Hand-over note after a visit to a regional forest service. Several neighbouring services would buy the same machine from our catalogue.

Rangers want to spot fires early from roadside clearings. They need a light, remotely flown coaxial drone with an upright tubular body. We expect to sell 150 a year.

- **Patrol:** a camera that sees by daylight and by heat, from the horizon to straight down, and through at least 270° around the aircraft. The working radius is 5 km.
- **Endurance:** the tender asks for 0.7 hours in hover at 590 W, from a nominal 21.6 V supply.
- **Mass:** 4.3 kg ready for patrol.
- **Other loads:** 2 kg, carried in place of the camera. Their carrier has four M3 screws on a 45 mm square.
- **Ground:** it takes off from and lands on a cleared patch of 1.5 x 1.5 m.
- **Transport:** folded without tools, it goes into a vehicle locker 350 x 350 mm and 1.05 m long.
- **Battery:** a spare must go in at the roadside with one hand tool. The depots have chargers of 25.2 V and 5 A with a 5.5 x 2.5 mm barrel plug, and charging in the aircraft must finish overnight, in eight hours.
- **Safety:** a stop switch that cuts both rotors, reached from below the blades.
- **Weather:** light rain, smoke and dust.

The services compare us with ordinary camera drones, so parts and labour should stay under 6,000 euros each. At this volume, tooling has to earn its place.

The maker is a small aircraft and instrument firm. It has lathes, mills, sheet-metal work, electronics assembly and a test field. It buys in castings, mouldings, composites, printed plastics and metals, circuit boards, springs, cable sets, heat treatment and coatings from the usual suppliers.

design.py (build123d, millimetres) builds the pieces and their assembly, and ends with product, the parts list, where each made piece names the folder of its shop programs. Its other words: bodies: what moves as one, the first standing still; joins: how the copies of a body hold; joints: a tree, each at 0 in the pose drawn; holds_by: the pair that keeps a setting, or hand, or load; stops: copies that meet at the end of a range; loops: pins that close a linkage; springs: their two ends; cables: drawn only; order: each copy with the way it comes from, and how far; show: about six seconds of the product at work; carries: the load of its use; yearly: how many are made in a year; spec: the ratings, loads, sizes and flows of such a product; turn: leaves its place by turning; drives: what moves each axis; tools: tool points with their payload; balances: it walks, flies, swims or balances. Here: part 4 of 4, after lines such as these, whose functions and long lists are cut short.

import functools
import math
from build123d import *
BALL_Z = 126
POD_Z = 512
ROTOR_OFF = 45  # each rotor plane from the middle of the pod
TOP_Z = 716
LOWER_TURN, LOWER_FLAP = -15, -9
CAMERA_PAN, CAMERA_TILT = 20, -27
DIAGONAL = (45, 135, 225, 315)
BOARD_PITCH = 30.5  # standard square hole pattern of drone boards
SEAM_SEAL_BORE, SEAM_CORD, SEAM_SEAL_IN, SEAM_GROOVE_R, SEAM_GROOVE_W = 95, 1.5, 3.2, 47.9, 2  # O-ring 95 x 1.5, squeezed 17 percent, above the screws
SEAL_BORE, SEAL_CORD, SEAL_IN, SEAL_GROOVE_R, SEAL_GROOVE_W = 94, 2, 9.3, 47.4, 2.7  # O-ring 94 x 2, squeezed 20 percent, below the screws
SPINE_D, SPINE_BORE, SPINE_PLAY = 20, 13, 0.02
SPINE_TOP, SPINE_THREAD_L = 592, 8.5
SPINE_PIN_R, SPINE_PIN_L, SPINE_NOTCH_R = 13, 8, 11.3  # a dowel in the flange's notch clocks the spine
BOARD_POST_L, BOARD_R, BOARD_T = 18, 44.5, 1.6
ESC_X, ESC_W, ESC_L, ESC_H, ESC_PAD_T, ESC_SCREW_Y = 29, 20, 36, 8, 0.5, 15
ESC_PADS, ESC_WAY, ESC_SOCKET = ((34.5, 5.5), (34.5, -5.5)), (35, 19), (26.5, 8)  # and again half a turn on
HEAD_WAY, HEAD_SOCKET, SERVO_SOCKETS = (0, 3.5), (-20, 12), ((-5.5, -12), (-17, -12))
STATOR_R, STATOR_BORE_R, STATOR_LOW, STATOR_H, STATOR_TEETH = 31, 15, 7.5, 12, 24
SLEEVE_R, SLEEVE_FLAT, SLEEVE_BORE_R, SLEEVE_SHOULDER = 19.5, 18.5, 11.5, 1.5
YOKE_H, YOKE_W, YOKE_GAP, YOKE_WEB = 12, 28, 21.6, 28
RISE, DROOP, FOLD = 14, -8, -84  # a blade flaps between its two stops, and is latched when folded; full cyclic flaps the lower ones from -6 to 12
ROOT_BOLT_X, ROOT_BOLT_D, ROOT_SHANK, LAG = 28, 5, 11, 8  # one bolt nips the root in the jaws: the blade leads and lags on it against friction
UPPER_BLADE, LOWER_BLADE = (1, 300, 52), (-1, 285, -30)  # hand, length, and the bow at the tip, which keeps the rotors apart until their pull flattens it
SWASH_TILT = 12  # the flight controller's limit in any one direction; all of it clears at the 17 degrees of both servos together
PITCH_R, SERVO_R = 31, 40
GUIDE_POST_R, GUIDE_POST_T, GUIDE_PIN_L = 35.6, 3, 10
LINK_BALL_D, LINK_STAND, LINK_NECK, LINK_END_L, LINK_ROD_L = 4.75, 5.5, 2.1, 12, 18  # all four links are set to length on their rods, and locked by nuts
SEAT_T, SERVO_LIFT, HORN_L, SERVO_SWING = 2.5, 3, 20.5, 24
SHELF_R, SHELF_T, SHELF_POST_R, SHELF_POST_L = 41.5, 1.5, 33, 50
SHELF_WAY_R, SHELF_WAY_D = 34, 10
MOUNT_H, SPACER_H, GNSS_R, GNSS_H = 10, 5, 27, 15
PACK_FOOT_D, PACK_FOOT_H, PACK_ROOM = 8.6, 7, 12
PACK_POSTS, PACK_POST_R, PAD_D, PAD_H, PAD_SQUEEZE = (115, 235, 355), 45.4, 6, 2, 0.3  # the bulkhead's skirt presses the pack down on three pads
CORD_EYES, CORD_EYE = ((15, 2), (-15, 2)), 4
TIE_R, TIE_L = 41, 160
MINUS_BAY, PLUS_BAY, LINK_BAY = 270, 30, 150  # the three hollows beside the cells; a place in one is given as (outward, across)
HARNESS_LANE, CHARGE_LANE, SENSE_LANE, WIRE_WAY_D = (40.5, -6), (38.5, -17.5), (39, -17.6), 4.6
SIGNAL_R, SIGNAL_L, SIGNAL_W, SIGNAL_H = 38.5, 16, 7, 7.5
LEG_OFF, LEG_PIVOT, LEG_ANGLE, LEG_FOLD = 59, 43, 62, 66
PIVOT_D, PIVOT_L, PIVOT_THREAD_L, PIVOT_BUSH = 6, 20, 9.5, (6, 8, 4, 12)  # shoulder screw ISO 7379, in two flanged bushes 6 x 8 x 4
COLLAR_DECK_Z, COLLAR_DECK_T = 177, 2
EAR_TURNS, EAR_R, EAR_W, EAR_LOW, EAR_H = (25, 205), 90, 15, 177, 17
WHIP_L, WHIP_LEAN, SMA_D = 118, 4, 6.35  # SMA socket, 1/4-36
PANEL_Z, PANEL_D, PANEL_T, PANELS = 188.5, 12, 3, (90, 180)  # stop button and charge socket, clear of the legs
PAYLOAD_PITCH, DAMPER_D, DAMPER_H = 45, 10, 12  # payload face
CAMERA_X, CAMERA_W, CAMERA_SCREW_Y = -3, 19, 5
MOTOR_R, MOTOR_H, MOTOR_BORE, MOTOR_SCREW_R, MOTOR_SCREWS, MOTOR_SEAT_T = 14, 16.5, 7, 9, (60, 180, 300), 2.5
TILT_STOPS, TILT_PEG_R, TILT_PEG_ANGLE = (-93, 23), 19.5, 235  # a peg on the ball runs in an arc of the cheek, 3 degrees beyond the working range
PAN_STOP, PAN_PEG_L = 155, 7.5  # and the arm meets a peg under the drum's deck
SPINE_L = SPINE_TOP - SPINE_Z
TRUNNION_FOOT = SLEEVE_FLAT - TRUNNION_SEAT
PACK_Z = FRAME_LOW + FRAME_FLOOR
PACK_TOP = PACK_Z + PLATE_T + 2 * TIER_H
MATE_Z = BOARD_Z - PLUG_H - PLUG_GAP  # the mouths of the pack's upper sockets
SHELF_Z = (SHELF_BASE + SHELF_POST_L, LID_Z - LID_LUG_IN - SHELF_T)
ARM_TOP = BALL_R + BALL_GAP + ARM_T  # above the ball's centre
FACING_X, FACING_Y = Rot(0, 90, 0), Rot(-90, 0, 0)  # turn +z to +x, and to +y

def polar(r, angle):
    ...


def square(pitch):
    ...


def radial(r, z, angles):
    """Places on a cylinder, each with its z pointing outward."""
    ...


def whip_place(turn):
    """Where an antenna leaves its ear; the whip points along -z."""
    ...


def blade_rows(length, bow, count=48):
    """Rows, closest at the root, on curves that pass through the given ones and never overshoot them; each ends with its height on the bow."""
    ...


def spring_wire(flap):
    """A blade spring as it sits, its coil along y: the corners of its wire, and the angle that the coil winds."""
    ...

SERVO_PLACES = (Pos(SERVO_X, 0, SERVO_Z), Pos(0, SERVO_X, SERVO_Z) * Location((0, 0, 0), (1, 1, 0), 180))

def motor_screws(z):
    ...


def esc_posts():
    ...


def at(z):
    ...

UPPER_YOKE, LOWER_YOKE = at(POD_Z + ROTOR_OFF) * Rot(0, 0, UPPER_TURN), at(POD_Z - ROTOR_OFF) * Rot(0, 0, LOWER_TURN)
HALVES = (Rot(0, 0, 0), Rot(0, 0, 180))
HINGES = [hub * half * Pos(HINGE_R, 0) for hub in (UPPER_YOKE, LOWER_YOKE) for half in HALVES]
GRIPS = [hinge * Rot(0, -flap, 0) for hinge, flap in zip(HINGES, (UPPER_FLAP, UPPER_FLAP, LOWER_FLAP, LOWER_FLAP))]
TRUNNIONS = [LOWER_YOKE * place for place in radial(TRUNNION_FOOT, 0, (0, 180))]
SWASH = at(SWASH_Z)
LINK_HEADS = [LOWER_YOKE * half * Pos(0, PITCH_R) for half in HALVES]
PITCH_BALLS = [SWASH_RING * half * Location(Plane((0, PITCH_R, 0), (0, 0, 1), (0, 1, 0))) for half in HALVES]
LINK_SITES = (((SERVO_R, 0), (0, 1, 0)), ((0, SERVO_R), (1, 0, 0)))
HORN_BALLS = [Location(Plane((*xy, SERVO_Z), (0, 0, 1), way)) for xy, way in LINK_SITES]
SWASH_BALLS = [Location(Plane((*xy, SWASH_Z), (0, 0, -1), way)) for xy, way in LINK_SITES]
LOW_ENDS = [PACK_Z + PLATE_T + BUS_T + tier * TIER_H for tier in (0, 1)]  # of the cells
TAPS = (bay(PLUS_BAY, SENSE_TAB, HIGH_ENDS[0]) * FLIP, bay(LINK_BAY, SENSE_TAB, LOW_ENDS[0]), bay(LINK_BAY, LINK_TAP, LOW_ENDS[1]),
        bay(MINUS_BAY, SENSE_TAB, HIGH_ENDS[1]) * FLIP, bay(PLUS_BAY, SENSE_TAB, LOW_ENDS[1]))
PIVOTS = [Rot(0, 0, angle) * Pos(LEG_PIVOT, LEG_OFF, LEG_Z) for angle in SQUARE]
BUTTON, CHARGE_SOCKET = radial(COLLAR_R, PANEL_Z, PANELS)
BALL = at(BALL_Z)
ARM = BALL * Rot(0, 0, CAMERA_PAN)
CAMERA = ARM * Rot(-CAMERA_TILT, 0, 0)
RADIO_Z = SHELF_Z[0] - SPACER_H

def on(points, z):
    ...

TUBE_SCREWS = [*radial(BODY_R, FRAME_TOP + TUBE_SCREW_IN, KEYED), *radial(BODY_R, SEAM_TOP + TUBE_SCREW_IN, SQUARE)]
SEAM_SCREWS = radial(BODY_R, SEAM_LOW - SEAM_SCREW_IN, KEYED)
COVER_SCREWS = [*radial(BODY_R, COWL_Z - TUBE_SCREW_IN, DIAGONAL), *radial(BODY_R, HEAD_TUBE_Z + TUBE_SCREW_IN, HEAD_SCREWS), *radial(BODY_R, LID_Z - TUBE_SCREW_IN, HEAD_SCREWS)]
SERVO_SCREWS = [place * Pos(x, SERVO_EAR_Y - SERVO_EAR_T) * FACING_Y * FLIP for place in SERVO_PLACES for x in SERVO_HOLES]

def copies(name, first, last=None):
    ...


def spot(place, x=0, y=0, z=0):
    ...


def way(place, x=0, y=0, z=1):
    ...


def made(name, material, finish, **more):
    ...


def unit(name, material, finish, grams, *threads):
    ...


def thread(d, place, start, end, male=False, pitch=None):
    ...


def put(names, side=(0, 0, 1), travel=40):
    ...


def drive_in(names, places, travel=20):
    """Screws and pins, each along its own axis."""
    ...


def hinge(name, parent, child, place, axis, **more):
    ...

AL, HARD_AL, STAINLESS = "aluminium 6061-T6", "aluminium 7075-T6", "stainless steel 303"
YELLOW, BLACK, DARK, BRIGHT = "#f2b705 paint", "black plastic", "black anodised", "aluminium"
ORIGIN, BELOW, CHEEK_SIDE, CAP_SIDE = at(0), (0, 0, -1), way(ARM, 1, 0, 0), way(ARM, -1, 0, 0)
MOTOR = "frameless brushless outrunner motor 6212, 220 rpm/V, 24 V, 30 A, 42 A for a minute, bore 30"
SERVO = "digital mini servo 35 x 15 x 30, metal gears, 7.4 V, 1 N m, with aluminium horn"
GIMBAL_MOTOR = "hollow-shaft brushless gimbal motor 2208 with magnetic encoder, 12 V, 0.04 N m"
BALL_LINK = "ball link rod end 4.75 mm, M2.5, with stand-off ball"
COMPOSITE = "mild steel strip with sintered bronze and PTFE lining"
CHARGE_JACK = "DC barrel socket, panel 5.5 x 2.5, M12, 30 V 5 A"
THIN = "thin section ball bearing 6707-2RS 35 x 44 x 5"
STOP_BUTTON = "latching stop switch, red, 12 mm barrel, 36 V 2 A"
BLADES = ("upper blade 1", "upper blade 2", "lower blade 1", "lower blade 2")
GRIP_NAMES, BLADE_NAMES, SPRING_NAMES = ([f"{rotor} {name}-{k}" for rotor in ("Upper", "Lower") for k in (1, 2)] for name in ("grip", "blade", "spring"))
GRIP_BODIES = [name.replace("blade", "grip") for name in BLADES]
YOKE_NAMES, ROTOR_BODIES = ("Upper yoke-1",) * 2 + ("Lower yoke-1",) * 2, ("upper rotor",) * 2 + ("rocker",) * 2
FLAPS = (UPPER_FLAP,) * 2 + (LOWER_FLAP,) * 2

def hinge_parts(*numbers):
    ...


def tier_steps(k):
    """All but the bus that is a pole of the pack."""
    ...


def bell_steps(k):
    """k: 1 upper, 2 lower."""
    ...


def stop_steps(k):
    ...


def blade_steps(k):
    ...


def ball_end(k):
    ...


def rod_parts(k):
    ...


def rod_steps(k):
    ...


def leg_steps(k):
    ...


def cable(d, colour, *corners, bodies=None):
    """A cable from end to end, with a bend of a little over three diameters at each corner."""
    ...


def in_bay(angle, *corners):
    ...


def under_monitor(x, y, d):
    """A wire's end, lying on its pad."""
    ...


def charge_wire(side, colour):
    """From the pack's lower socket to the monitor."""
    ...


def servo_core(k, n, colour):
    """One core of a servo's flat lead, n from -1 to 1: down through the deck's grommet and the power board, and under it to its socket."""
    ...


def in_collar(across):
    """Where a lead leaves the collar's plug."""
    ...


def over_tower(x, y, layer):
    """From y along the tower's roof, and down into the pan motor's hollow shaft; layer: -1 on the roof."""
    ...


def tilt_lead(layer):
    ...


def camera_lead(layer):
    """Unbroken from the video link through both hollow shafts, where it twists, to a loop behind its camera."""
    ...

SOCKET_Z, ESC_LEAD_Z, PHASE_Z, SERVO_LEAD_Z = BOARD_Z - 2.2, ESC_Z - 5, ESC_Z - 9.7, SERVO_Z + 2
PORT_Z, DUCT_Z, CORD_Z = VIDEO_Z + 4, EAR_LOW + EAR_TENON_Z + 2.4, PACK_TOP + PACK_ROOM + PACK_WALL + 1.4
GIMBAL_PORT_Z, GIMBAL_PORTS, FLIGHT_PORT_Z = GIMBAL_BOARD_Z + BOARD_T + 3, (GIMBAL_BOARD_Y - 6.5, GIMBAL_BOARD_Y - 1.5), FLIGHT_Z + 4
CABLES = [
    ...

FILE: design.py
    charge_wire(1, "red"), charge_wire(-1, "black"),
    cable(1.6, "grey", *in_bay(LINK_BAY, (SIGNAL_R, 3, MATE_Z - SIGNAL_H), (SIGNAL_R, 3, PACK_TOP + 4.5)), under_monitor(3, -9, 1.6)),
    cable(3, "grey", *in_bay(LINK_BAY, (SIGNAL_R, -3, MATE_Z - SIGNAL_H), (SIGNAL_R, -3, PACK_TOP - 10), (*HARNESS_LANE, PACK_TOP - 30), (*HARNESS_LANE, LOW_ENDS[0] + 45),
                             (SIGNAL_R + 1, 2, LOW_ENDS[0] + 15), (SIGNAL_R + 1, 2, PACK_Z - PACK_FOOT_H + SIGNAL_H))),
    {**cable(2, "red", *[(x, y + out, CORD_Z) for (x, y), outs in zip(CORD_EYES, ((-3, 26), (26, -3))) for out in outs]), "finish": "red fabric"},  # the cord that lifts it out
    # In the rotor unit
    *[cable(2.2, colour, (side * (ESC_X - ESC_W / 2), y, PHASE_Z), (side * 3.5, y, PHASE_Z), (side * 3.5, y, POD_Z + side * 2.5), (side * (STATOR_R - 10), y, POD_Z + side * 2.5))
      for side in (1, -1) for y, colour in ((-2.25, "red"), (0, "yellow"), (2.25, "black"))],
    *[cable(1.6, "white", *[spot(half, *corner) for corner in ((ESC_WAY[0], ESC_SCREW_Y - 2.5, ESC_LEAD_Z), (*ESC_WAY, ESC_LEAD_Z), (*ESC_WAY, SOCKET_Z - 0.6),
                                                               (ESC_SOCKET[0], ESC_SOCKET[1] + 7, SOCKET_Z), (ESC_SOCKET[0], ESC_SOCKET[1] + 3, SOCKET_Z))]) for half in HALVES],
    *[servo_core(k, n, colour) for k in (0, 1) for n, colour in ((-1, "brown"), (0, "red"), (1, "orange"))],
    cable(3.5, "grey", (HEAD_SOCKET[0], HEAD_SOCKET[1] + 3, SOCKET_Z), (HEAD_SOCKET[0], 27, SOCKET_Z - 0.6), (2.5, 27, SOCKET_Z - 1.2), (0, 0, SOCKET_Z - 1.2), (0, 0, SPINE_TOP + 7),
          (0, SHELF_WAY_R, SHELF_Z[0] - 11), (0, SHELF_WAY_R, FLIGHT_PORT_Z), (0, 18.5, FLIGHT_PORT_Z)),
    cable(2.5, "black", (18.5, 0, FLIGHT_PORT_Z), (SHELF_WAY_R, 0, FLIGHT_PORT_Z), (SHELF_WAY_R, 0, RADIO_Z - 4), (18.5, 0, RADIO_Z - 4)),
    # The receiver's lead has a spare turn, so that the lid lifts off before it is unplugged
    cable(2.5, "black", (0, -18.5, FLIGHT_PORT_Z), (0, -35, FLIGHT_PORT_Z), *[(*polar(35, 90 * k - 90), FLIGHT_PORT_Z + 16 + 2 * k) for k in range(5)],
          (0, -35, SHELF_Z[1] + 8), (0, -GNSS_R, SHELF_Z[1] + 8)),
    # In the collar, which is wired on the bench
    cable(2.5, "grey", *in_collar(-0.8), (-18.5, 9, PORT_Z)),
    *[cable(1.6, colour, *in_collar(5 - 2.5 * k), (-26 + 3 * k, -1.1 - 2 * k, PANEL_Z - 4 * k), spot(CHARGE_SOCKET, 4 * k, 1.1, -17.5)) for k, colour in enumerate(("red", "black"))],
    *[cable(1.2, "red", *in_collar(-3.6 - 1.6 * k), (-11, 32 + 2.5 * k, PANEL_Z + 3.5 * k), (5 * k - 2.8, 32 + 2.5 * k, PANEL_Z + 1.4 * k)) for k in (0, 1)],
    *[cable(1.8, "brown", (side * 18.5, side * 6, PORT_Z), (*polar(28, turn), PORT_Z), (*polar(42, turn), DUCT_Z), (*polar(EAR_R - 0.9, turn), DUCT_Z), spot(whip_place(turn), z=7))
      for side, turn in zip((1, -1), EAR_TURNS)],
    *[cable(2, colour, (x, 18.5, PORT_Z), (x, GIMBAL_PORTS[1], PORT_Z), (x, GIMBAL_PORTS[1], GIMBAL_PORT_Z)) for x, colour in ((-3.5, "red"), (3.5, "grey"))],
    # In the gimbal
    *[cable(1.2, "black", (x, GIMBAL_PORTS[0], GIMBAL_PORT_Z), *over_tower(x, GIMBAL_PORTS[0], -1), (x, 0.65, BALL_Z + ARM_TOP + MOTOR_H - 0.5)) for x in (-2.8, 2.8)],
    *[lead(layer) for lead in (tilt_lead, camera_lead) for layer in (-1, 1)],
]

product = {
    "name": "Tubular coaxial forest-patrol drone",
    "yearly": 150,
    "balances": True,
    "pieces": {
        **{name: made(name, "PA12", YELLOW) for name in ("Cowl", "Pod", "Head shell", "Collar")},
        "Lid": made("Lid", "PA12", "#d9d8d4 paint"),
        **{name: made(name, "PA12", "#4d5c66 paint") for name in ("Camera shell", "Camera cap", "Gimbal arm")},
        **{name: made(name, "PA12", BLACK) for name in ("Antenna arm", "Gimbal bracket", "Servo seat", "Fan", "Cell tray", "Top tray", "Pack floor", "Pack divider", "Pack lid")},
        **{name: made(name, AL, BRIGHT) for name in ("Battery tube", "Bay tube", "Head tube", "Hub spacer", "Swash spacer")},
        **{name: made(name, AL, DARK) for name in ("Bulkhead", "Seam ring", "Stator carrier", "Head plate", "Leg frame")},
        **{name: made(name, HARD_AL, DARK) for name in ("Upper yoke", "Lower yoke", "Swashplate", "Swash ring", "Swash ball", "Knuckle", "Leg")},
        "Bell": made("Bell", HARD_AL, DARK, threads=[thread(5, p, 0, SLEEVE_BORE_R - TRUNNION_FOOT) for p in radial(TRUNNION_FOOT, ROTOR_OFF, (0, 180))]),
        "Spine": made("Spine", "alloy steel 42CrMo4", "nickel", threads=[thread(SPINE_D, ORIGIN, SPINE_L, SPINE_L - SPINE_THREAD_L, True, 1)]),
        "Upper grip": made("Grip", HARD_AL, BRIGHT),
        "Lower grip": made("Grip", HARD_AL, DARK),
        **{name: made(name, "PA6-GF30", BLACK) for name in ("Upper blade", "Lower blade")},
        **{name: made(name, "spring steel", "blackened steel") for name in ("Upper spring", "Lower spring")},
        "Stop sleeve": made("Stop sleeve", "TPU", "black rubber"),
        **{name: made(name, STAINLESS, "stainless steel") for name in ("Trunnion", "Link head")},
        "Guide": made("Guide", "acetal (POM)", "white plastic"),
        **{name: made(name, "phenolic laminate", BLACK) for name in ("Shelf", "Swash ball seat")},
        **{name: made(name, "copper", "copper") for name in ("End bus", "Bridge bus", "Minus bar", "Plus bar", "Fuse post")},
        "Power board": made("Power board", "FR4", "green"),
        "Foot": made("Foot", "rubber EPDM", "black rubber"),

        **{name: {"bought": size, "finish": "stainless steel", "material": "stainless steel A2"} for size, names in {
            "ISO7380 M2.5x4": ("Tube screw",), "ISO7380 M3x5": ("Flight board screw",),
            "ISO7380 M3x6": ("Seam screw", "Board screw", "Terminal screw", "Shelf screw", "Receiver screw", "Damper screw", "Bracket screw"),
            "ISO7380 M3x12": ("Seat screw", "Radio screw"), "ISO7380 M4x8": ("Tier screw",), "ISO7380 M5x8": ("Fuse screw",), "ISO4032 M5": ("Fuse nut",),
            "ISO4762 M2x5": ("Motor screw",), "ISO4762 M2x6": ("Controller screw", "Camera screw"), "ISO4762 M2x12": ("Ball screw",), "ISO4762 M2.5x12": ("Pod screw",),
            "ISO4762 M3x10": ("Collar screw",), "ISO4762 M5x16": ("Yoke screw",), "ISO4762 M5x20": ("Trunnion screw",), "ISO4026 M3x8": ("Carrier screw",), "ISO4026 M3x6": ("Head screw",),
            "TAPPING 2.2x6.5": ("Cover screw", "Lug screw", "Monitor screw", "Video board screw", "Gimbal board screw"), "TAPPING 2.2x8": ("Servo screw",), "TAPPING 2.2x9.5": ("Cap screw",),
            "TAPPING 2.2x13": ("Guide screw",), "ISO4032 M2.5": ("Link nut",), "ISO10511 M3": ("Tie nut",), "ISO10511 M4": ("Tier nut",), "ISO7040 M5": ("Root nut", "Pivot nut"),
            f"ROD M3x{TIE_L}": ("Tie rod",), f"ROD M2.5x{LINK_ROD_L}": ("Link rod",),
            f"ISO2338 3x{YOKE_W}": ("Stop pin",), f"ISO2338 3x{SPINE_PIN_L}": ("Spine pin",), f"ISO2338 3x{GUIDE_PIN_L}": ("Guide pin",),
            "DIN6799 4": ("Hinge clip",), "DIN6799 2.3": ("Link clip",)}.items() for name in names},
        "Lid seal": {"bought": f"ORING {SEAL_BORE}x{SEAL_CORD}"},
        "Seam seal": {"bought": f"ORING {SEAM_SEAL_BORE}x{SEAM_CORD}"},
        "Pack pad": {"bought": f"FOOT {PAD_D}x{PAD_H}"},
        "Hub bearing inner": {"bought": "BEARING 6804", "grams": 6},
        "Hub bearing outer": {"bought": "BEARING 6804", "grams": 12},
        "Feather bush": unit("flanged composite bush 10 x 12 x 7, flange 18", COMPOSITE, "tin-plated steel", 2.9),
        "Hinge bush": unit("flanged composite bush 5 x 7 x 5, flange 10", COMPOSITE, "tin-plated steel", 1),
        "Root bush": unit("wrapped composite bush 5 x 7 x 5", COMPOSITE, "tin-plated steel", 0.7),
        "Link bush": unit("wrapped composite bush 3 x 4.5 x 5", COMPOSITE, "tin-plated steel", 0.3),
        "Pivot bush": unit("flanged plain bush 6 x 8 x 4, flange 12, plastic", "glass-filled pa6", "dark grey plastic", 0.22),
        "Swash bearing inner": unit(THIN, "bearing steel", "steel", 5.5),
        "Swash bearing outer": unit(THIN, "bearing steel", "steel", 9.5),
        "Link ball": unit(BALL_LINK, "stainless steel 303", "stainless steel", 0.4),
        "Link eye": unit(BALL_LINK, "pa6", BLACK, 0.3, thread(2.5, FACING_X, LINK_END_L, LINK_END_L - 7)),
        "Hinge pin": unit("hardened clevis pin 5 x 30 with groove for an E-clip", "stainless steel 420", "steel", 5.2),
        "Link pin": unit("hardened clevis pin 3 x 14 with groove for an E-clip", "stainless steel 420", "steel", 0.9),
        "Root bolt": unit("blade bolt M5 x 20, button head, plain shank 11, 12.9", "alloy steel 42CrMo4", "blackened steel", 3.7, thread(ROOT_BOLT_D, ORIGIN, -ROOT_SHANK, -20, True)),
        "Spring arbor": unit("round spacer M5 x 10, bore 5.2, outside 10, nylon", "pa6", BLACK, 0.65),
        "Pivot screw": unit("shoulder screw 6 x 20, M5, ISO 7379, 12.9", "alloy steel 42CrMo4", "blackened steel", 8.2, thread(5, ORIGIN, -2.4, -PIVOT_THREAD_L, True)),
        "Pivot washer": unit("shim ring DIN 988 6 x 12 x 0.5", "stainless spring steel 301", "stainless steel", 0.33),
        "Disc spring": unit("disc spring DIN 2093 A 12.5 x 6.2 x 0.7, free height 1", "stainless spring steel 301", "stainless steel", 0.51),
        "Spine nut": unit("hex lock nut M20x1, 24 across flats, 5 high", "stainless steel A2", "stainless steel", 7.3, thread(SPINE_D, ORIGIN, 0, 5, pitch=1)),
        "Shelf post": unit("male-female hexagon standoff M3 x 50 + 6, 5.5 across flats, aluminium", "aluminium", BRIGHT, 3.5, thread(3, ORIGIN, 0, -6, True),
                           thread(3, ORIGIN, SHELF_POST_L, SHELF_POST_L - 8)),
        "Board post": unit("hexagon standoff M3 x 18, female-female, 5.5 across flats, aluminium", "aluminium", BRIGHT, 1, thread(3, ORIGIN, 0, BOARD_POST_L)),
        "Deck bush": unit("slit rubber grommet for a 10 mm hole in a 5 mm panel, bore 4", "rubber EPDM", "black rubber", 0.7),
        "Radio spacer": unit("round spacer M3 x 5, bore 3.2, outside 6, nylon", "pa6", "white plastic", 0.12),
        "Board mount": unit("anti-vibration mount 8 x 10, M3, two tapped holes", "rubber", "black rubber", 1, thread(3, ORIGIN, 0, MOUNT_H / 2 - 0.4), thread(3, at(MOUNT_H), 0, 0.4 - MOUNT_H / 2)),
        "Damper": unit("anti-vibration mount 10 x 12, M3, two tapped holes", "rubber", "black rubber", 2.5, thread(3, ORIGIN, 0, DAMPER_H / 2 - 0.4), thread(3, at(DAMPER_H), 0, 0.4 - DAMPER_H / 2)),
        "Stator": unit(MOTOR, "copper on silicon steel", "copper", 150),
        "Magnet ring": unit(MOTOR, "steel and neodymium", "steel", 68),
        "Servo": unit(SERVO, "aluminium", "red anodised", 36),
        "Servo horn": unit(SERVO, "aluminium", BRIGHT, 3, thread(2, Pos(HORN_L, -LINK_STAND) * FACING_Y, 0, -3.2)),
        "Gimbal motor": unit(GIMBAL_MOTOR, "aluminium and copper", DARK, 22, *[thread(2, p, 0, -4.5) for p in motor_screws(MOTOR_H)]),
        "Gimbal motor bell": unit(GIMBAL_MOTOR, "aluminium and steel", DARK, 16, *[thread(2, p, 0, 4.2) for p in motor_screws(0)]),
        "Speed controller": unit("three-phase brushless speed controller 6S 60 A with heat plate, M3 supply posts and bullet sockets", "aluminium and FR4", DARK, 20,
                                 *[thread(3, p, 0, 6) for p in esc_posts()]),
        "Thermal pad": unit("thermal gap pad 20 x 36 x 0.5", "silicone", "grey rubber", 0.9),
        "Video pad": unit("self-adhesive thermal gap pad 22 x 22 x 2, 6 W/m K", "silicone", "grey rubber", 2.9),
        "Flight controller": unit("flight controller 5 V 2 W with gyroscopes, accelerometers and barometer, holes 30.5", "FR4", "#1d3f73 plastic", 10),
        "Radio": unit("command and telemetry radio 5 V 1.5 W with chip antenna, holes 30.5", "FR4", "#1f6b3a plastic", 12),
        "Satellite receiver": unit("satellite receiver and compass 5 V 0.4 W with patch antenna", "ABS", BLACK, 32, *[thread(3, p, 0, 6) for p in on(square(BOARD_PITCH), 0)]),
        "Video link": unit("digital video link 12 V 6 W, two antenna ports, holes 30.5", "FR4", "#1f6b3a plastic", 22),
        "Gimbal controller": unit("two-axis gimbal controller 12 V 3 W", "FR4", "#1f6b3a plastic", 5),

        "Day camera": unit("daylight camera module 19 mm, 5 V 1.2 W", "aluminium and glass", DARK, 16, *[thread(2, Pos(-CAMERA_W / 2, y) * FACING_X, 0, 4.5) for y in (CAMERA_SCREW_Y, -CAMERA_SCREW_Y)]),
        "Thermal camera": unit("thermal camera core 640 x 512, 5 V 0.8 W", "aluminium and germanium", DARK, 22, *[thread(2, Pos(-CAMERA_W / 2, y) * FACING_X, 0, 4.5) for y in (CAMERA_SCREW_Y, -CAMERA_SCREW_Y)]),
        "Day window": unit("optical window 16 x 1", "glass", "clear", 0.5),
        "Thermal window": unit("germanium window 16 x 1", "germanium glass", "#30343c plastic", 1.1),
        "Cell": unit("lithium-ion cell 21700, 3.6 V 5 Ah, 25 A, sleeved, with insulating ring", "steel, nickel-plated", "#3f8f5a plastic", 69),
        "Pack wrap": unit("heat-shrink battery sleeve, 150 flat, with adhesive lining", "PVC", "#2a5db0 plastic", 11.5),
        "Battery monitor": unit("6S battery protection and balancing board with thermistor, 5 A charge switch, cut-off relay and isolated CAN", "FR4", "#1f6b3a plastic", 8),
        "Main fuse": unit("bolt-down fuse link MIDI 100 A 32 V, M5", "copper, tinned, in pa6", "#2a5db0 plastic", 4.5),
        "Tap fuse": unit("axial subminiature fuse 0.5 A 125 V", "copper, tinned, in ceramic", "#3f8f5a plastic", 0.2),
        "Monitor fuse": unit("axial subminiature fuse 7 A 125 V", "copper, tinned, in ceramic", "#3f8f5a plastic", 0.2),
        "Tier washer": unit("copper washer 4.3 x 9 x 1.5", "copper", "copper", 0.65),
        "Charge socket": unit(CHARGE_JACK, "pa6, glass-filled, and brass", BLACK, 2.6, thread(PANEL_D, ORIGIN, 0, -14, True, 1)),
        "Socket nut": unit("panel nut M12x1, 14 across flats", "nickel brass", "nickel", 2.1, thread(PANEL_D, ORIGIN, 0, 4.3, pitch=1)),
        "Battery socket": unit("blind-mate battery socket, two floating 6 mm contacts with weld tabs, 100 A", "copper, in pa6", "yellow plastic", 9),
        "Battery plug": unit("blind-mate battery plug, two 6 mm pins, board mount, 100 A", "copper, in pa6", "yellow plastic", 7),
        "Signal socket": unit("blind-mate socket, 10 floating contacts at 2.54, 5 A", "brass, in pa6", BLACK, 1.2),
        "Signal plug": unit("blind-mate plug, 10 contacts at 2.54, 5 A", "brass, in pa6", BLACK, 1.2),
        "Antenna socket": unit("SMA bulkhead socket with pigtail", "brass", "gold", 3, thread(SMA_D, ORIGIN, -1.5, -7, True, 0.706)),
        "Whip": unit("whip antenna 2.4 GHz, SMA, 118 long", "TPU and brass", BLACK, 7, thread(SMA_D, ORIGIN, -1.5, -7.5, pitch=0.706)),
        "Stop button": unit(STOP_BUTTON, "stainless steel 304", "stainless steel", 5, thread(PANEL_D, ORIGIN, 0, -12, True, 0.75)),
        "Stop button cap": unit(STOP_BUTTON, "stainless steel 304", "red anodised", 0.8),
        "Button nut": unit("panel nut M12x0.75, 14 across flats", "nickel brass", "nickel", 1.1, thread(PANEL_D, ORIGIN, 0, 3, pitch=0.75)),
    },
    "bodies": {
        "frame": ["Bulkhead-1"],
        "upper rotor": ["Bell-1", "Magnet ring-1", "Fan-1", *copies("Hub bearing outer", 2), "Upper yoke-1", *copies("Yoke screw", 2), *hinge_parts(1, 2), *SPRING_NAMES[:2]],
        "lower rotor": ["Bell-2", "Magnet ring-2", "Fan-2", *copies("Hub bearing outer", 3, 4), *copies("Trunnion", 2), *copies("Trunnion screw", 2)],
        "rocker": ["Lower yoke-1", *copies("Feather bush", 2), *copies("Link pin", 2), *copies("Link clip", 2), *hinge_parts(3, 4), *SPRING_NAMES[2:]],
        **{GRIP_BODIES[k]: [GRIP_NAMES[k], *copies("Hinge bush", 2 * k + 1, 2 * k + 2), f"Root bolt-{k + 1}", f"Root nut-{k + 1}"] for k in range(4)},
        **{BLADES[k]: [BLADE_NAMES[k], f"Root bush-{k + 1}"] for k in range(4)},
        "swashplate": ["Swashplate-1", *copies("Swash ball seat", 2), "Swash bearing inner-1", "Guide pin-1", *copies("Link ball", 5, 6), *copies("Ball screw", 5, 6)],
        "swash ring": ["Swash ring-1", "Swash bearing outer-1", *copies("Link ball", 2), *copies("Ball screw", 2)],
        **{f"pitch link {k}": [f"Link head-{k}", f"Link bush-{k}", *rod_parts(k), f"Link eye-{k}"] for k in (1, 2)},
        **{f"horn {k}": [f"Servo horn-{k}", f"Link ball-{k + 2}", f"Ball screw-{k + 2}"] for k in (1, 2)},
        **{f"servo link {k}": [*rod_parts(k + 2), f"Link eye-{k + 2}", f"Link eye-{k + 4}"] for k in (1, 2)},
        **{f"leg {k}": [f"Knuckle-{k}", *copies("Pivot bush", 2 * k - 1, 2 * k), f"Leg-{k}", f"Foot-{k}"] for k in range(1, 5)},
        "button": ["Stop button cap-1"],
        "gimbal arm": ["Gimbal arm-1", "Gimbal motor bell-2", "Gimbal motor-1", *copies("Motor screw", 4, 9)],
        "camera": ["Camera shell-1", "Camera cap-1", "Gimbal motor bell-1", *copies("Motor screw", 3), *copies("Cap screw", 3), *copies("Camera screw", 4),
                   "Day camera-1", "Thermal camera-1", "Day window-1", "Thermal window-1"],
    },
    "joins": [
        ["Spine pin-1", "Bulkhead-1", "press"],
        *[[f"Stator-{k}", "Stator carrier-1", "glue"] for k in (1, 2)],
        *[[f"{name}-{k}", f"Bell-{k}", "glue"] for k in (1, 2) for name in ("Magnet ring", "Fan")],
        *[[f"Hub bearing outer-{k}", f"Bell-{(k + 1) // 2}", "press" if k % 2 else "glue"] for k in range(1, 5)],
        *[[f"Feather bush-{k}", "Lower yoke-1", "press"] for k in (1, 2)],
        *[[f"Link bush-{k}", f"Link head-{k}", "press"] for k in (1, 2)],
        *[[f"Link clip-{k}", f"Link pin-{k}", "snap"] for k in (1, 2)],
        *[[f"Stop pin-{k + 1}", YOKE_NAMES[k], "press"] for k in range(4)],
        *[[f"Hinge clip-{k}", f"Hinge pin-{k}", "snap"] for k in range(1, 5)],
        *[[f"Hinge bush-{k + 1}", GRIP_NAMES[k // 2], "press"] for k in range(8)],
        *[[f"Root bush-{k + 1}", BLADE_NAMES[k], "press"] for k in range(4)],
        # A press would bind these thin rings: they are bonded against their shoulders
        *[[name, "Swashplate-1", "glue"] for name in (*copies("Swash ball seat", 2), "Swash bearing inner-1")], ["Swash bearing outer-1", "Swash ring-1", "glue"],
        ["Guide pin-1", "Swashplate-1", "press"], ["Deck bush-1", "Bulkhead-1", "snap"],
        *[[f"Pivot bush-{k}", f"Knuckle-{(k + 1) // 2}", "press"] for k in range(1, 9)],
        *[[f"Leg-{k}", f"{name}-{k}", "glue"] for k in range(1, 5) for name in ("Knuckle", "Foot")],
        # Each cell is bonded in a tray and laser-welded to a bus at both ends
        *[[f"Cell-{12 * tier + k + 1}", f"{name}-{2 * tier + side + 1}", how] for tier in (0, 1) for side in (0, 1) for k in range(12)
          for name, how in (("Cell tray", "glue"), ("End bus" if k // 4 == 2 * side else "Bridge bus", "weld"))],
        ["Minus bar-1", "End bus-1", "weld"], ["Fuse post-1", "End bus-4", "weld"], *[["Battery socket-1", bar, "weld"] for bar in ("Minus bar-1", "Plus bar-1")],
        *[[fuse, bus, "solder"] for fuse, bus in zip((*copies("Tap fuse", 5), *copies("Monitor fuse", 2)),
                                                     ("Bridge bus-2", "Bridge bus-1", "End bus-3", "Bridge bus-4", "Bridge bus-3", "End bus-4", "Minus bar-1"))],
        ["Signal socket-1", "Top tray-1", "glue"], ["Signal socket-2", "Pack floor-1", "glue"], ["Pack wrap-1", "Pack divider-1", "glue"],
        *[[name, "Pack lid-1", "glue"] for name in copies("Pack pad", 3)],
        ["Battery plug-1", "Power board-1", "solder"], ["Signal plug-1", "Power board-1", "solder"], ["Signal plug-2", "Collar-1", "glue"], ["Video pad-1", "Video link-1", "glue"],
        *[[f"Antenna arm-{k}", other, "glue"] for k in (1, 2) for other in ("Collar-1", f"Antenna socket-{k}")],
        ["Day window-1", "Camera shell-1", "glue"], ["Thermal window-1", "Camera shell-1", "glue"],
    ],
    "joints": [
        hinge("upper rotor", "frame", "upper rotor", UPPER_YOKE, (0, 0, 1)),
        hinge("lower rotor", "frame", "lower rotor", LOWER_YOKE, (0, 0, -1)),
        hinge("feather", "lower rotor", "rocker", LOWER_YOKE, (1, 0, 0), range=[-SWASH_TILT, SWASH_TILT]),
        # At rest the springs hold the upper blades on their rise stops, the lower ones lie on their droop stops, and their pull levels them; from stop to stop the rotors stay 30 mm apart.
        # They fold with the rotors crossed, the lower one between the legs: a push of 3 N at mid-span takes a blade over its cam into the latch, and out again
        *[hinge(f"{BLADES[k]} fold", ROTOR_BODIES[k], GRIP_BODIES[k], HINGES[k], (0, -1, 0), range=[FOLD - FLAPS[k], RISE - FLAPS[k]], holds_by=[GRIP_NAMES[k], f"Stop sleeve-{k + 1}"],
                after={"lower rotor": LOWER_TURN + (90 if k < 2 else 0)}) for k in range(4)],
        *[hinge(f"{BLADES[k]} lag", GRIP_BODIES[k], BLADES[k], GRIPS[k] * Pos(ROOT_BOLT_X, 0), (0, 0, 1), range=[-LAG, LAG], holds_by=[GRIP_NAMES[k], BLADE_NAMES[k]]) for k in range(4)],
        {"name": "swash", "type": "ball", "on": "frame", "moves": "swashplate", "at": spot(SWASH), "axis": [0, 0, 1],
         "range": {"tilt": [-SWASH_TILT, SWASH_TILT], "lean": [-SWASH_TILT, SWASH_TILT], "turn": [-1, 1]}},
        hinge("swash ring", "swashplate", "swash ring", SWASH, (0, 0, -1)),
        *[hinge(f"pitch link {k + 1}", "rocker", f"pitch link {k + 1}", LINK_HEADS[k], (1, 0, 0), range=[-SWASH_TILT, SWASH_TILT]) for k in range(2)],
        *[hinge(f"servo {k + 1}", "frame", f"horn {k + 1}", SERVO_PLACES[k], (0, 1, 0), range=[-SERVO_SWING, SERVO_SWING]) for k in range(2)],
        # The first link has a ball at this end too, but the guide keeps it in one upright plane
        hinge("servo link 1", "horn 1", "servo link 1", HORN_BALLS[0], (0, 0, 1), range=[-30, 30]),
        {"name": "servo link 2", "type": "ball", "on": "horn 2", "moves": "servo link 2", "at": spot(HORN_BALLS[1]), "axis": [0, 0, 1],
         "range": {"tilt": [-30, 30], "lean": [-30, 30], "turn": [-5, 5]}},
        *[hinge(f"leg {k}", "frame", f"leg {k}", PIVOTS[k - 1], (0, 1, 0), range=[0, LEG_FOLD], lifted=True, holds_by=[f"Pivot bush-{2 * k}", "Leg frame-1"]) for k in range(1, 5)],
        hinge("camera pan", "frame", "gimbal arm", BALL, (0, 0, 1), range=[-PAN_STOP - CAMERA_PAN, PAN_STOP - CAMERA_PAN]),
        hinge("camera tilt", "gimbal arm", "camera", ARM, (-1, 0, 0), range=[end - CAMERA_TILT for end in TILT_STOPS]),
        {"name": "stop button", "type": "slide", "on": "frame", "moves": "button", "at": spot(BUTTON), "axis": way(BUTTON, 0, 0, -1), "range": [0, 1.5], "holds_by": ["Stop button-1", "Stop button cap-1"]},
    ],
    "loops": [
        *[{"between": [f"pitch link {k + 1}", "swash ring"], "type": "ball", "at": spot(PITCH_BALLS[k]), "axis": way(PITCH_BALLS[k])} for k in range(2)],
        *[{"between": [f"servo link {k + 1}", "swashplate"], "type": "ball", "at": spot(SWASH_BALLS[k]), "axis": way(SWASH_BALLS[k])} for k in range(2)],
    ],
    "stops": [
        *[{"joint": f"{BLADES[k]} fold", "at": end - FLAPS[k], "between": [GRIP_NAMES[k], f"Stop sleeve-{k + 1}"]} for k in range(4) for end in (RISE, FOLD)],
        *[{"joint": f"leg {k}", "at": 0, "between": [f"Knuckle-{k}", "Leg frame-1"]} for k in range(1, 5)],
        *[{"joint": "camera pan", "at": end - CAMERA_PAN, "between": ["Gimbal arm-1", "Gimbal bracket-1"]} for end in (-PAN_STOP, PAN_STOP)],
        *[{"joint": "camera tilt", "at": end - CAMERA_TILT, "between": ["Camera shell-1", "Gimbal arm-1"]} for end in TILT_STOPS],
    ],
    "springs": [{"copy": SPRING_NAMES[k], "from": [ROTOR_BODIES[k], spot(HINGES[k], *ends[0])], "to": [GRIP_BODIES[k], spot(HINGES[k], *ends[-1])]}
                for k in range(4) for ends in [spring_wire(FLAPS[k])[0]]],
    # Each rotor takes 0.89 N m at 2,600 rpm in hover, 1.25 N m at 3,070 with the payload, and 1.78 N m at 3,600 for the pair's full thrust of 96 N; the smaller lower one turns a tenth faster
    "drives": [
        *[{"joint": name, "by": [f"Stator-{k}", f"Magnet ring-{k}"], "rated": 1.25, "peak": 1.78, "speed": 24000} for k, name in ((1, "upper rotor"), (2, "lower rotor"))],
        *[{"joint": f"servo {k}", "by": [f"Servo-{k}", f"Servo horn-{k}"], "rated": 0.35, "peak": 1, "speed": 750} for k in (1, 2)],
        *[{"joint": name, "by": [f"Gimbal motor-{k}", f"Gimbal motor bell-{k}"], "rated": 0.03, "peak": 0.04, "speed": 90} for k, name in ((1, "camera tilt"), (2, "camera pan"))],
    ],
    "tools": [{"on": "Collar-1", "at": [0, 0, COLLAR_DECK_Z], "payload_kg": 2}],  # a payload hangs from the four holes of the gimbal's dampers
    "carries": [{"on": ["Collar-1"], "newtons": 20}],
    "cables": CABLES,
    "order": [
        put("Leg frame-1"), *[step for k in range(4) for step in leg_steps(k)],
        put("Battery tube-1"), *drive_in(copies("Tube screw", 4), TUBE_SCREWS),

        {"group": "collar", "steps": [
            put("Collar-1"), put(["Stop button-1", "Stop button cap-1"], (0, 1, 0)), put("Button nut-1", (0, -1, 0), 22),
            put("Charge socket-1", way(CHARGE_SOCKET)), put("Socket nut-1", way(CHARGE_SOCKET, 0, 0, -1), 18),
            *[put(f"Antenna arm-{k + 1}", (*polar(1, turn), 0), 15) for k, turn in enumerate(EAR_TURNS)],
            *[put(f"{name}-{k + 1}", way(whip_place(turn), 0, 0, -1), 20) for name in ("Antenna socket", "Whip") for k, turn in enumerate(EAR_TURNS)],
            put("Signal plug-2"), put("Video link-1"), put(copies("Video board screw", 4)), put("Video pad-1"),
            {"group": "gimbal", "steps": [
                put("Gimbal bracket-1"), put("Gimbal controller-1"), put(copies("Gimbal board screw", 2)), put(copies("Damper", 4)), put(copies("Bracket screw", 4), BELOW),
                {"group": "gimbal arm", "steps": [
                    put("Gimbal arm-1"), put(["Gimbal motor-2", "Gimbal motor bell-2"]), put(copies("Motor screw", 7, 9), BELOW),
                    {"group": "camera", "steps": [
                        put("Camera shell-1"), put(["Day window-1", "Thermal window-1"], way(CAMERA, 0, -1, 0)),
                        put(["Gimbal motor-1", "Gimbal motor bell-1"], CHEEK_SIDE), put(copies("Motor screw", 3), CAP_SIDE),
                        {"group": "cameras", "steps": [put("Camera cap-1"), put(["Day camera-1", "Thermal camera-1"], CHEEK_SIDE), put(copies("Camera screw", 4), CAP_SIDE)]},
                        put("@cameras", CAP_SIDE), put(copies("Cap screw", 3), CAP_SIDE)]},
                    put("@camera", CAP_SIDE, 60), put(copies("Motor screw", 4, 6), CHEEK_SIDE)]},
                put("@gimbal arm", BELOW, 60), put(copies("Motor screw", 10, 12))]},
            put("@gimbal", BELOW), put(copies("Damper screw", 4))]},
        put("@collar", BELOW), put(copies("Collar screw", 4), BELOW, 50),

        {"group": "pack", "steps": [
            tier_steps(0), put("@tier 1"), put("Pack divider-1"), put("Tier washer-1"), tier_steps(1), put("@tier 2"), put("Tier screw-1", BELOW, 15), put("Tier nut-1", travel=15),
            *drive_in(copies("Tap fuse", 5), TAPS, 10),
            # Both poles are welded up on the bench, away from the cells
            {"group": "plus pole", "steps": [put("End bus-4"), put("Fuse post-1"), put("Monitor fuse-1")]}, put("@plus pole"),
            {"group": "top tray", "steps": [put("Top tray-1"), put("Fuse nut-1"), put("Signal socket-1")]}, put("@top tray"),
            {"group": "minus pole", "steps": [put("End bus-1"), put("Minus bar-1"), put("Monitor fuse-2")]}, put("@minus pole", (*polar(1, MINUS_BAY), 0), 60),
            {"group": "pack floor", "steps": [put("Pack floor-1"), put("Signal socket-2", BELOW), put(copies("Tie nut", 3), BELOW)]}, put("@pack floor", BELOW),
            put("Plus bar-1"), put("Battery socket-1"), put("Main fuse-1"), put(copies("Fuse screw", 2)),
            put("Battery monitor-1"), put(copies("Monitor screw", 2)), put("Pack lid-1"), put(copies("Pack pad", 3)),
            put(copies("Tie rod", 3), travel=170), put(copies("Tie nut", 4, 6)), put("Pack wrap-1", BELOW, 160)]},
        put("@pack", travel=200),

        {"group": "rotor unit", "steps": [
            put("Bulkhead-1"), put("Spine pin-1", BELOW), put("Spine-1", BELOW, 220),
            put("Guide-1"), put(copies("Guide screw", 2), BELOW),
            put(copies("Thermal pad", 2), BELOW), put(copies("Speed controller", 2), BELOW), put(copies("Controller screw", 4), BELOW),
            put("Servo seat-1"), put(copies("Board post", 4), BELOW), put(copies("Seat screw", 4)),
            *[put([f"Servo-{k}", f"Servo horn-{k}"]) for k in (1, 2)], *drive_in(copies("Servo screw", 4), SERVO_SCREWS, 10), put("Deck bush-1"),
            {"group": "swashplate", "steps": [
                put("Swashplate-1"), put("Swash ball seat-1"), put("Swash ball-1"), put("Swash ball seat-2"), put("Guide pin-1", (-1, 0, 0)),
                {"group": "swash ring", "steps": [put("Swash ring-1"), put(["Swash bearing outer-1", "Swash bearing inner-1"], BELOW)]}, put("@swash ring"),
                *[step for k in (1, 2) for step in (
                    {"group": f"link head {k}", "steps": [put(f"Link head-{k}"), put(f"Link bush-{k}", way(LINK_HEADS[k - 1], 1, 0, 0), 10)]},
                    {"group": f"pitch link {k}", "steps": [*rod_steps(k), put(f"@link head {k}"), put(ball_end(k), BELOW)]},
                    put(f"@pitch link {k}", way(PITCH_BALLS[k - 1]), 20), put(f"Ball screw-{k}", way(PITCH_BALLS[k - 1]), 20))]]},
            put("@swashplate", travel=180),
            *[step for k in (1, 2) for step in ({"group": f"servo link {k}", "steps": [*rod_steps(k + 2), put(ball_end(k + 2), BELOW), put(ball_end(k + 4))]},
                                                put(f"@servo link {k}", [v / SERVO_R for v in (*LINK_SITES[k - 1][0], 0)], 25),
                                                put([f"Ball screw-{k + 2}", f"Ball screw-{k + 4}"], LINK_SITES[k - 1][1], 14))],
            put("Swash spacer-1", travel=160),
            put("Bay tube-1", BELOW, 80), *drive_in(copies("Tube screw", 5, 8), TUBE_SCREWS[4:]), put("Seam ring-1", BELOW), put("Seam seal-1", BELOW),
            put("Cowl-1", travel=170), *drive_in(copies("Cover screw", 4), COVER_SCREWS),
            {"group": "lower rotor", "steps": [
                *bell_steps(2),
                {"group": "lower yoke", "steps": [put("Lower yoke-1"), *drive_in(copies("Feather bush", 2), TRUNNIONS, 50)]},
                put("@lower yoke", BELOW), *drive_in(copies("Trunnion", 2), TRUNNIONS, 60), *drive_in(copies("Trunnion screw", 2), TRUNNIONS, 60),
                *stop_steps(2), *stop_steps(3)]},
            put("@lower rotor", travel=150),
            *[step for k, head in enumerate(LINK_HEADS, 1) for step in (put(f"Link pin-{k}", way(head, 1, 0, 0), 20), put(f"Link clip-{k}", way(head, 0, 1, 0), 10))],
            {"group": "stators", "steps": [put("Stator carrier-1"), put("Stator-1"), put("Stator-2", BELOW)]},
            put("@stators", travel=120), put("Carrier screw-1", (0, 1, 0)),
            put("Pod-1", travel=120), *drive_in(copies("Pod screw", 4), radial(0, 0, DIAGONAL)),
            {"group": "upper rotor", "steps": [*bell_steps(1), put("Upper yoke-1"), *drive_in(copies("Yoke screw", 2), [UPPER_YOKE * p for p in radial(0, 0, (0, 180))], 60),
                                               *stop_steps(0), *stop_steps(1)]},
            put("@upper rotor", travel=90), put("Head plate-1"), put("Spine nut-1"), put("Head screw-1", (0, 1, 0)),
            put("Head shell-1"), put(copies("Shelf post", 4), travel=80),
            {"group": "flight shelf", "steps": [put("Shelf-1"), put(copies("Board mount", 4)), put(copies("Radio spacer", 4), BELOW), put("Radio-1", BELOW),
                                                put(copies("Radio screw", 4), BELOW), put("Flight controller-1"), put(copies("Flight board screw", 4))]},
            put("@flight shelf"), put(copies("Shelf screw", 4)),
            put("Head tube-1", travel=70), *drive_in(copies("Cover screw", 5, 7), COVER_SCREWS[4:]),
            {"group": "lid", "steps": [
                put("Lid-1"), put("Lid seal-1", BELOW),
                {"group": "receiver shelf", "steps": [put("Shelf-2"), put("Satellite receiver-1"), put(copies("Receiver screw", 4), BELOW)]},
                put("@receiver shelf", BELOW), put(copies("Lug screw", 4), BELOW)]},
            put("@lid"), *drive_in(copies("Cover screw", 8, 10), COVER_SCREWS[7:]),
            # The motor leads are plugged into their controllers while the skirt is still open
            {"group": "power board", "steps": [put("Power board-1"), put(["Battery plug-1", "Signal plug-1"], BELOW)]},
            put("@power board", BELOW), put(copies("Board screw", 4), BELOW), put(copies("Terminal screw", 4), BELOW)]},
        put("@rotor unit"), *drive_in(copies("Seam screw", 4), SEAM_SCREWS),
        *[step for k in range(4) for step in blade_steps(k)],
    ],
    "show": [
        {"move": {"upper rotor": 360, "lower rotor": 360, "servo 1": 0, "servo 2": 0, **{f"{BLADES[k]} fold": 3 - FLAPS[k] for k in range(4)}}, "seconds": 1.4},
        {"move": {"upper rotor": 1080, "lower rotor": 1080, "servo 1": 18, "servo 2": 0, "camera tilt": -60}, "seconds": 1.4, "steady": True},
        {"move": {"upper rotor": 1800, "lower rotor": 1800, "servo 1": 0, "servo 2": 18, "camera tilt": 10, "camera pan": 80}, "seconds": 1.4, "steady": True},
        {"move": {"upper rotor": 2520, "lower rotor": 2520, "servo 1": -14, "servo 2": -14, "camera tilt": 25, "camera pan": -45}, "seconds": 1.4, "steady": True},
        {"move": {"upper rotor": 2880, "lower rotor": 2880, "servo 1": 0, "servo 2": 0, "camera tilt": 0, "camera pan": 0, **{f"{name} fold": 0 for name in BLADES}}, "seconds": 1.2},
    ],
    "spec": {"grams": 4300, "volts": 21.6, "watts": 590, "run_hours": 0.7, "size": [None, None, TOP_Z],
             # A blade's pull at 4,000 rpm, in line with its hinge
             "loads": [{"on": BLADE_NAMES[k], "newtons": 1280, "way": way(GRIPS[k], *Vector(x, 0, z).normalized()), "at": spot(GRIPS[k], x, 0, z)}
                       for k, (_, length, bow) in ((0, UPPER_BLADE), (2, LOWER_BLADE)) for x, *_, z in [blade_rows(length, bow, 3)[1]]]},
}
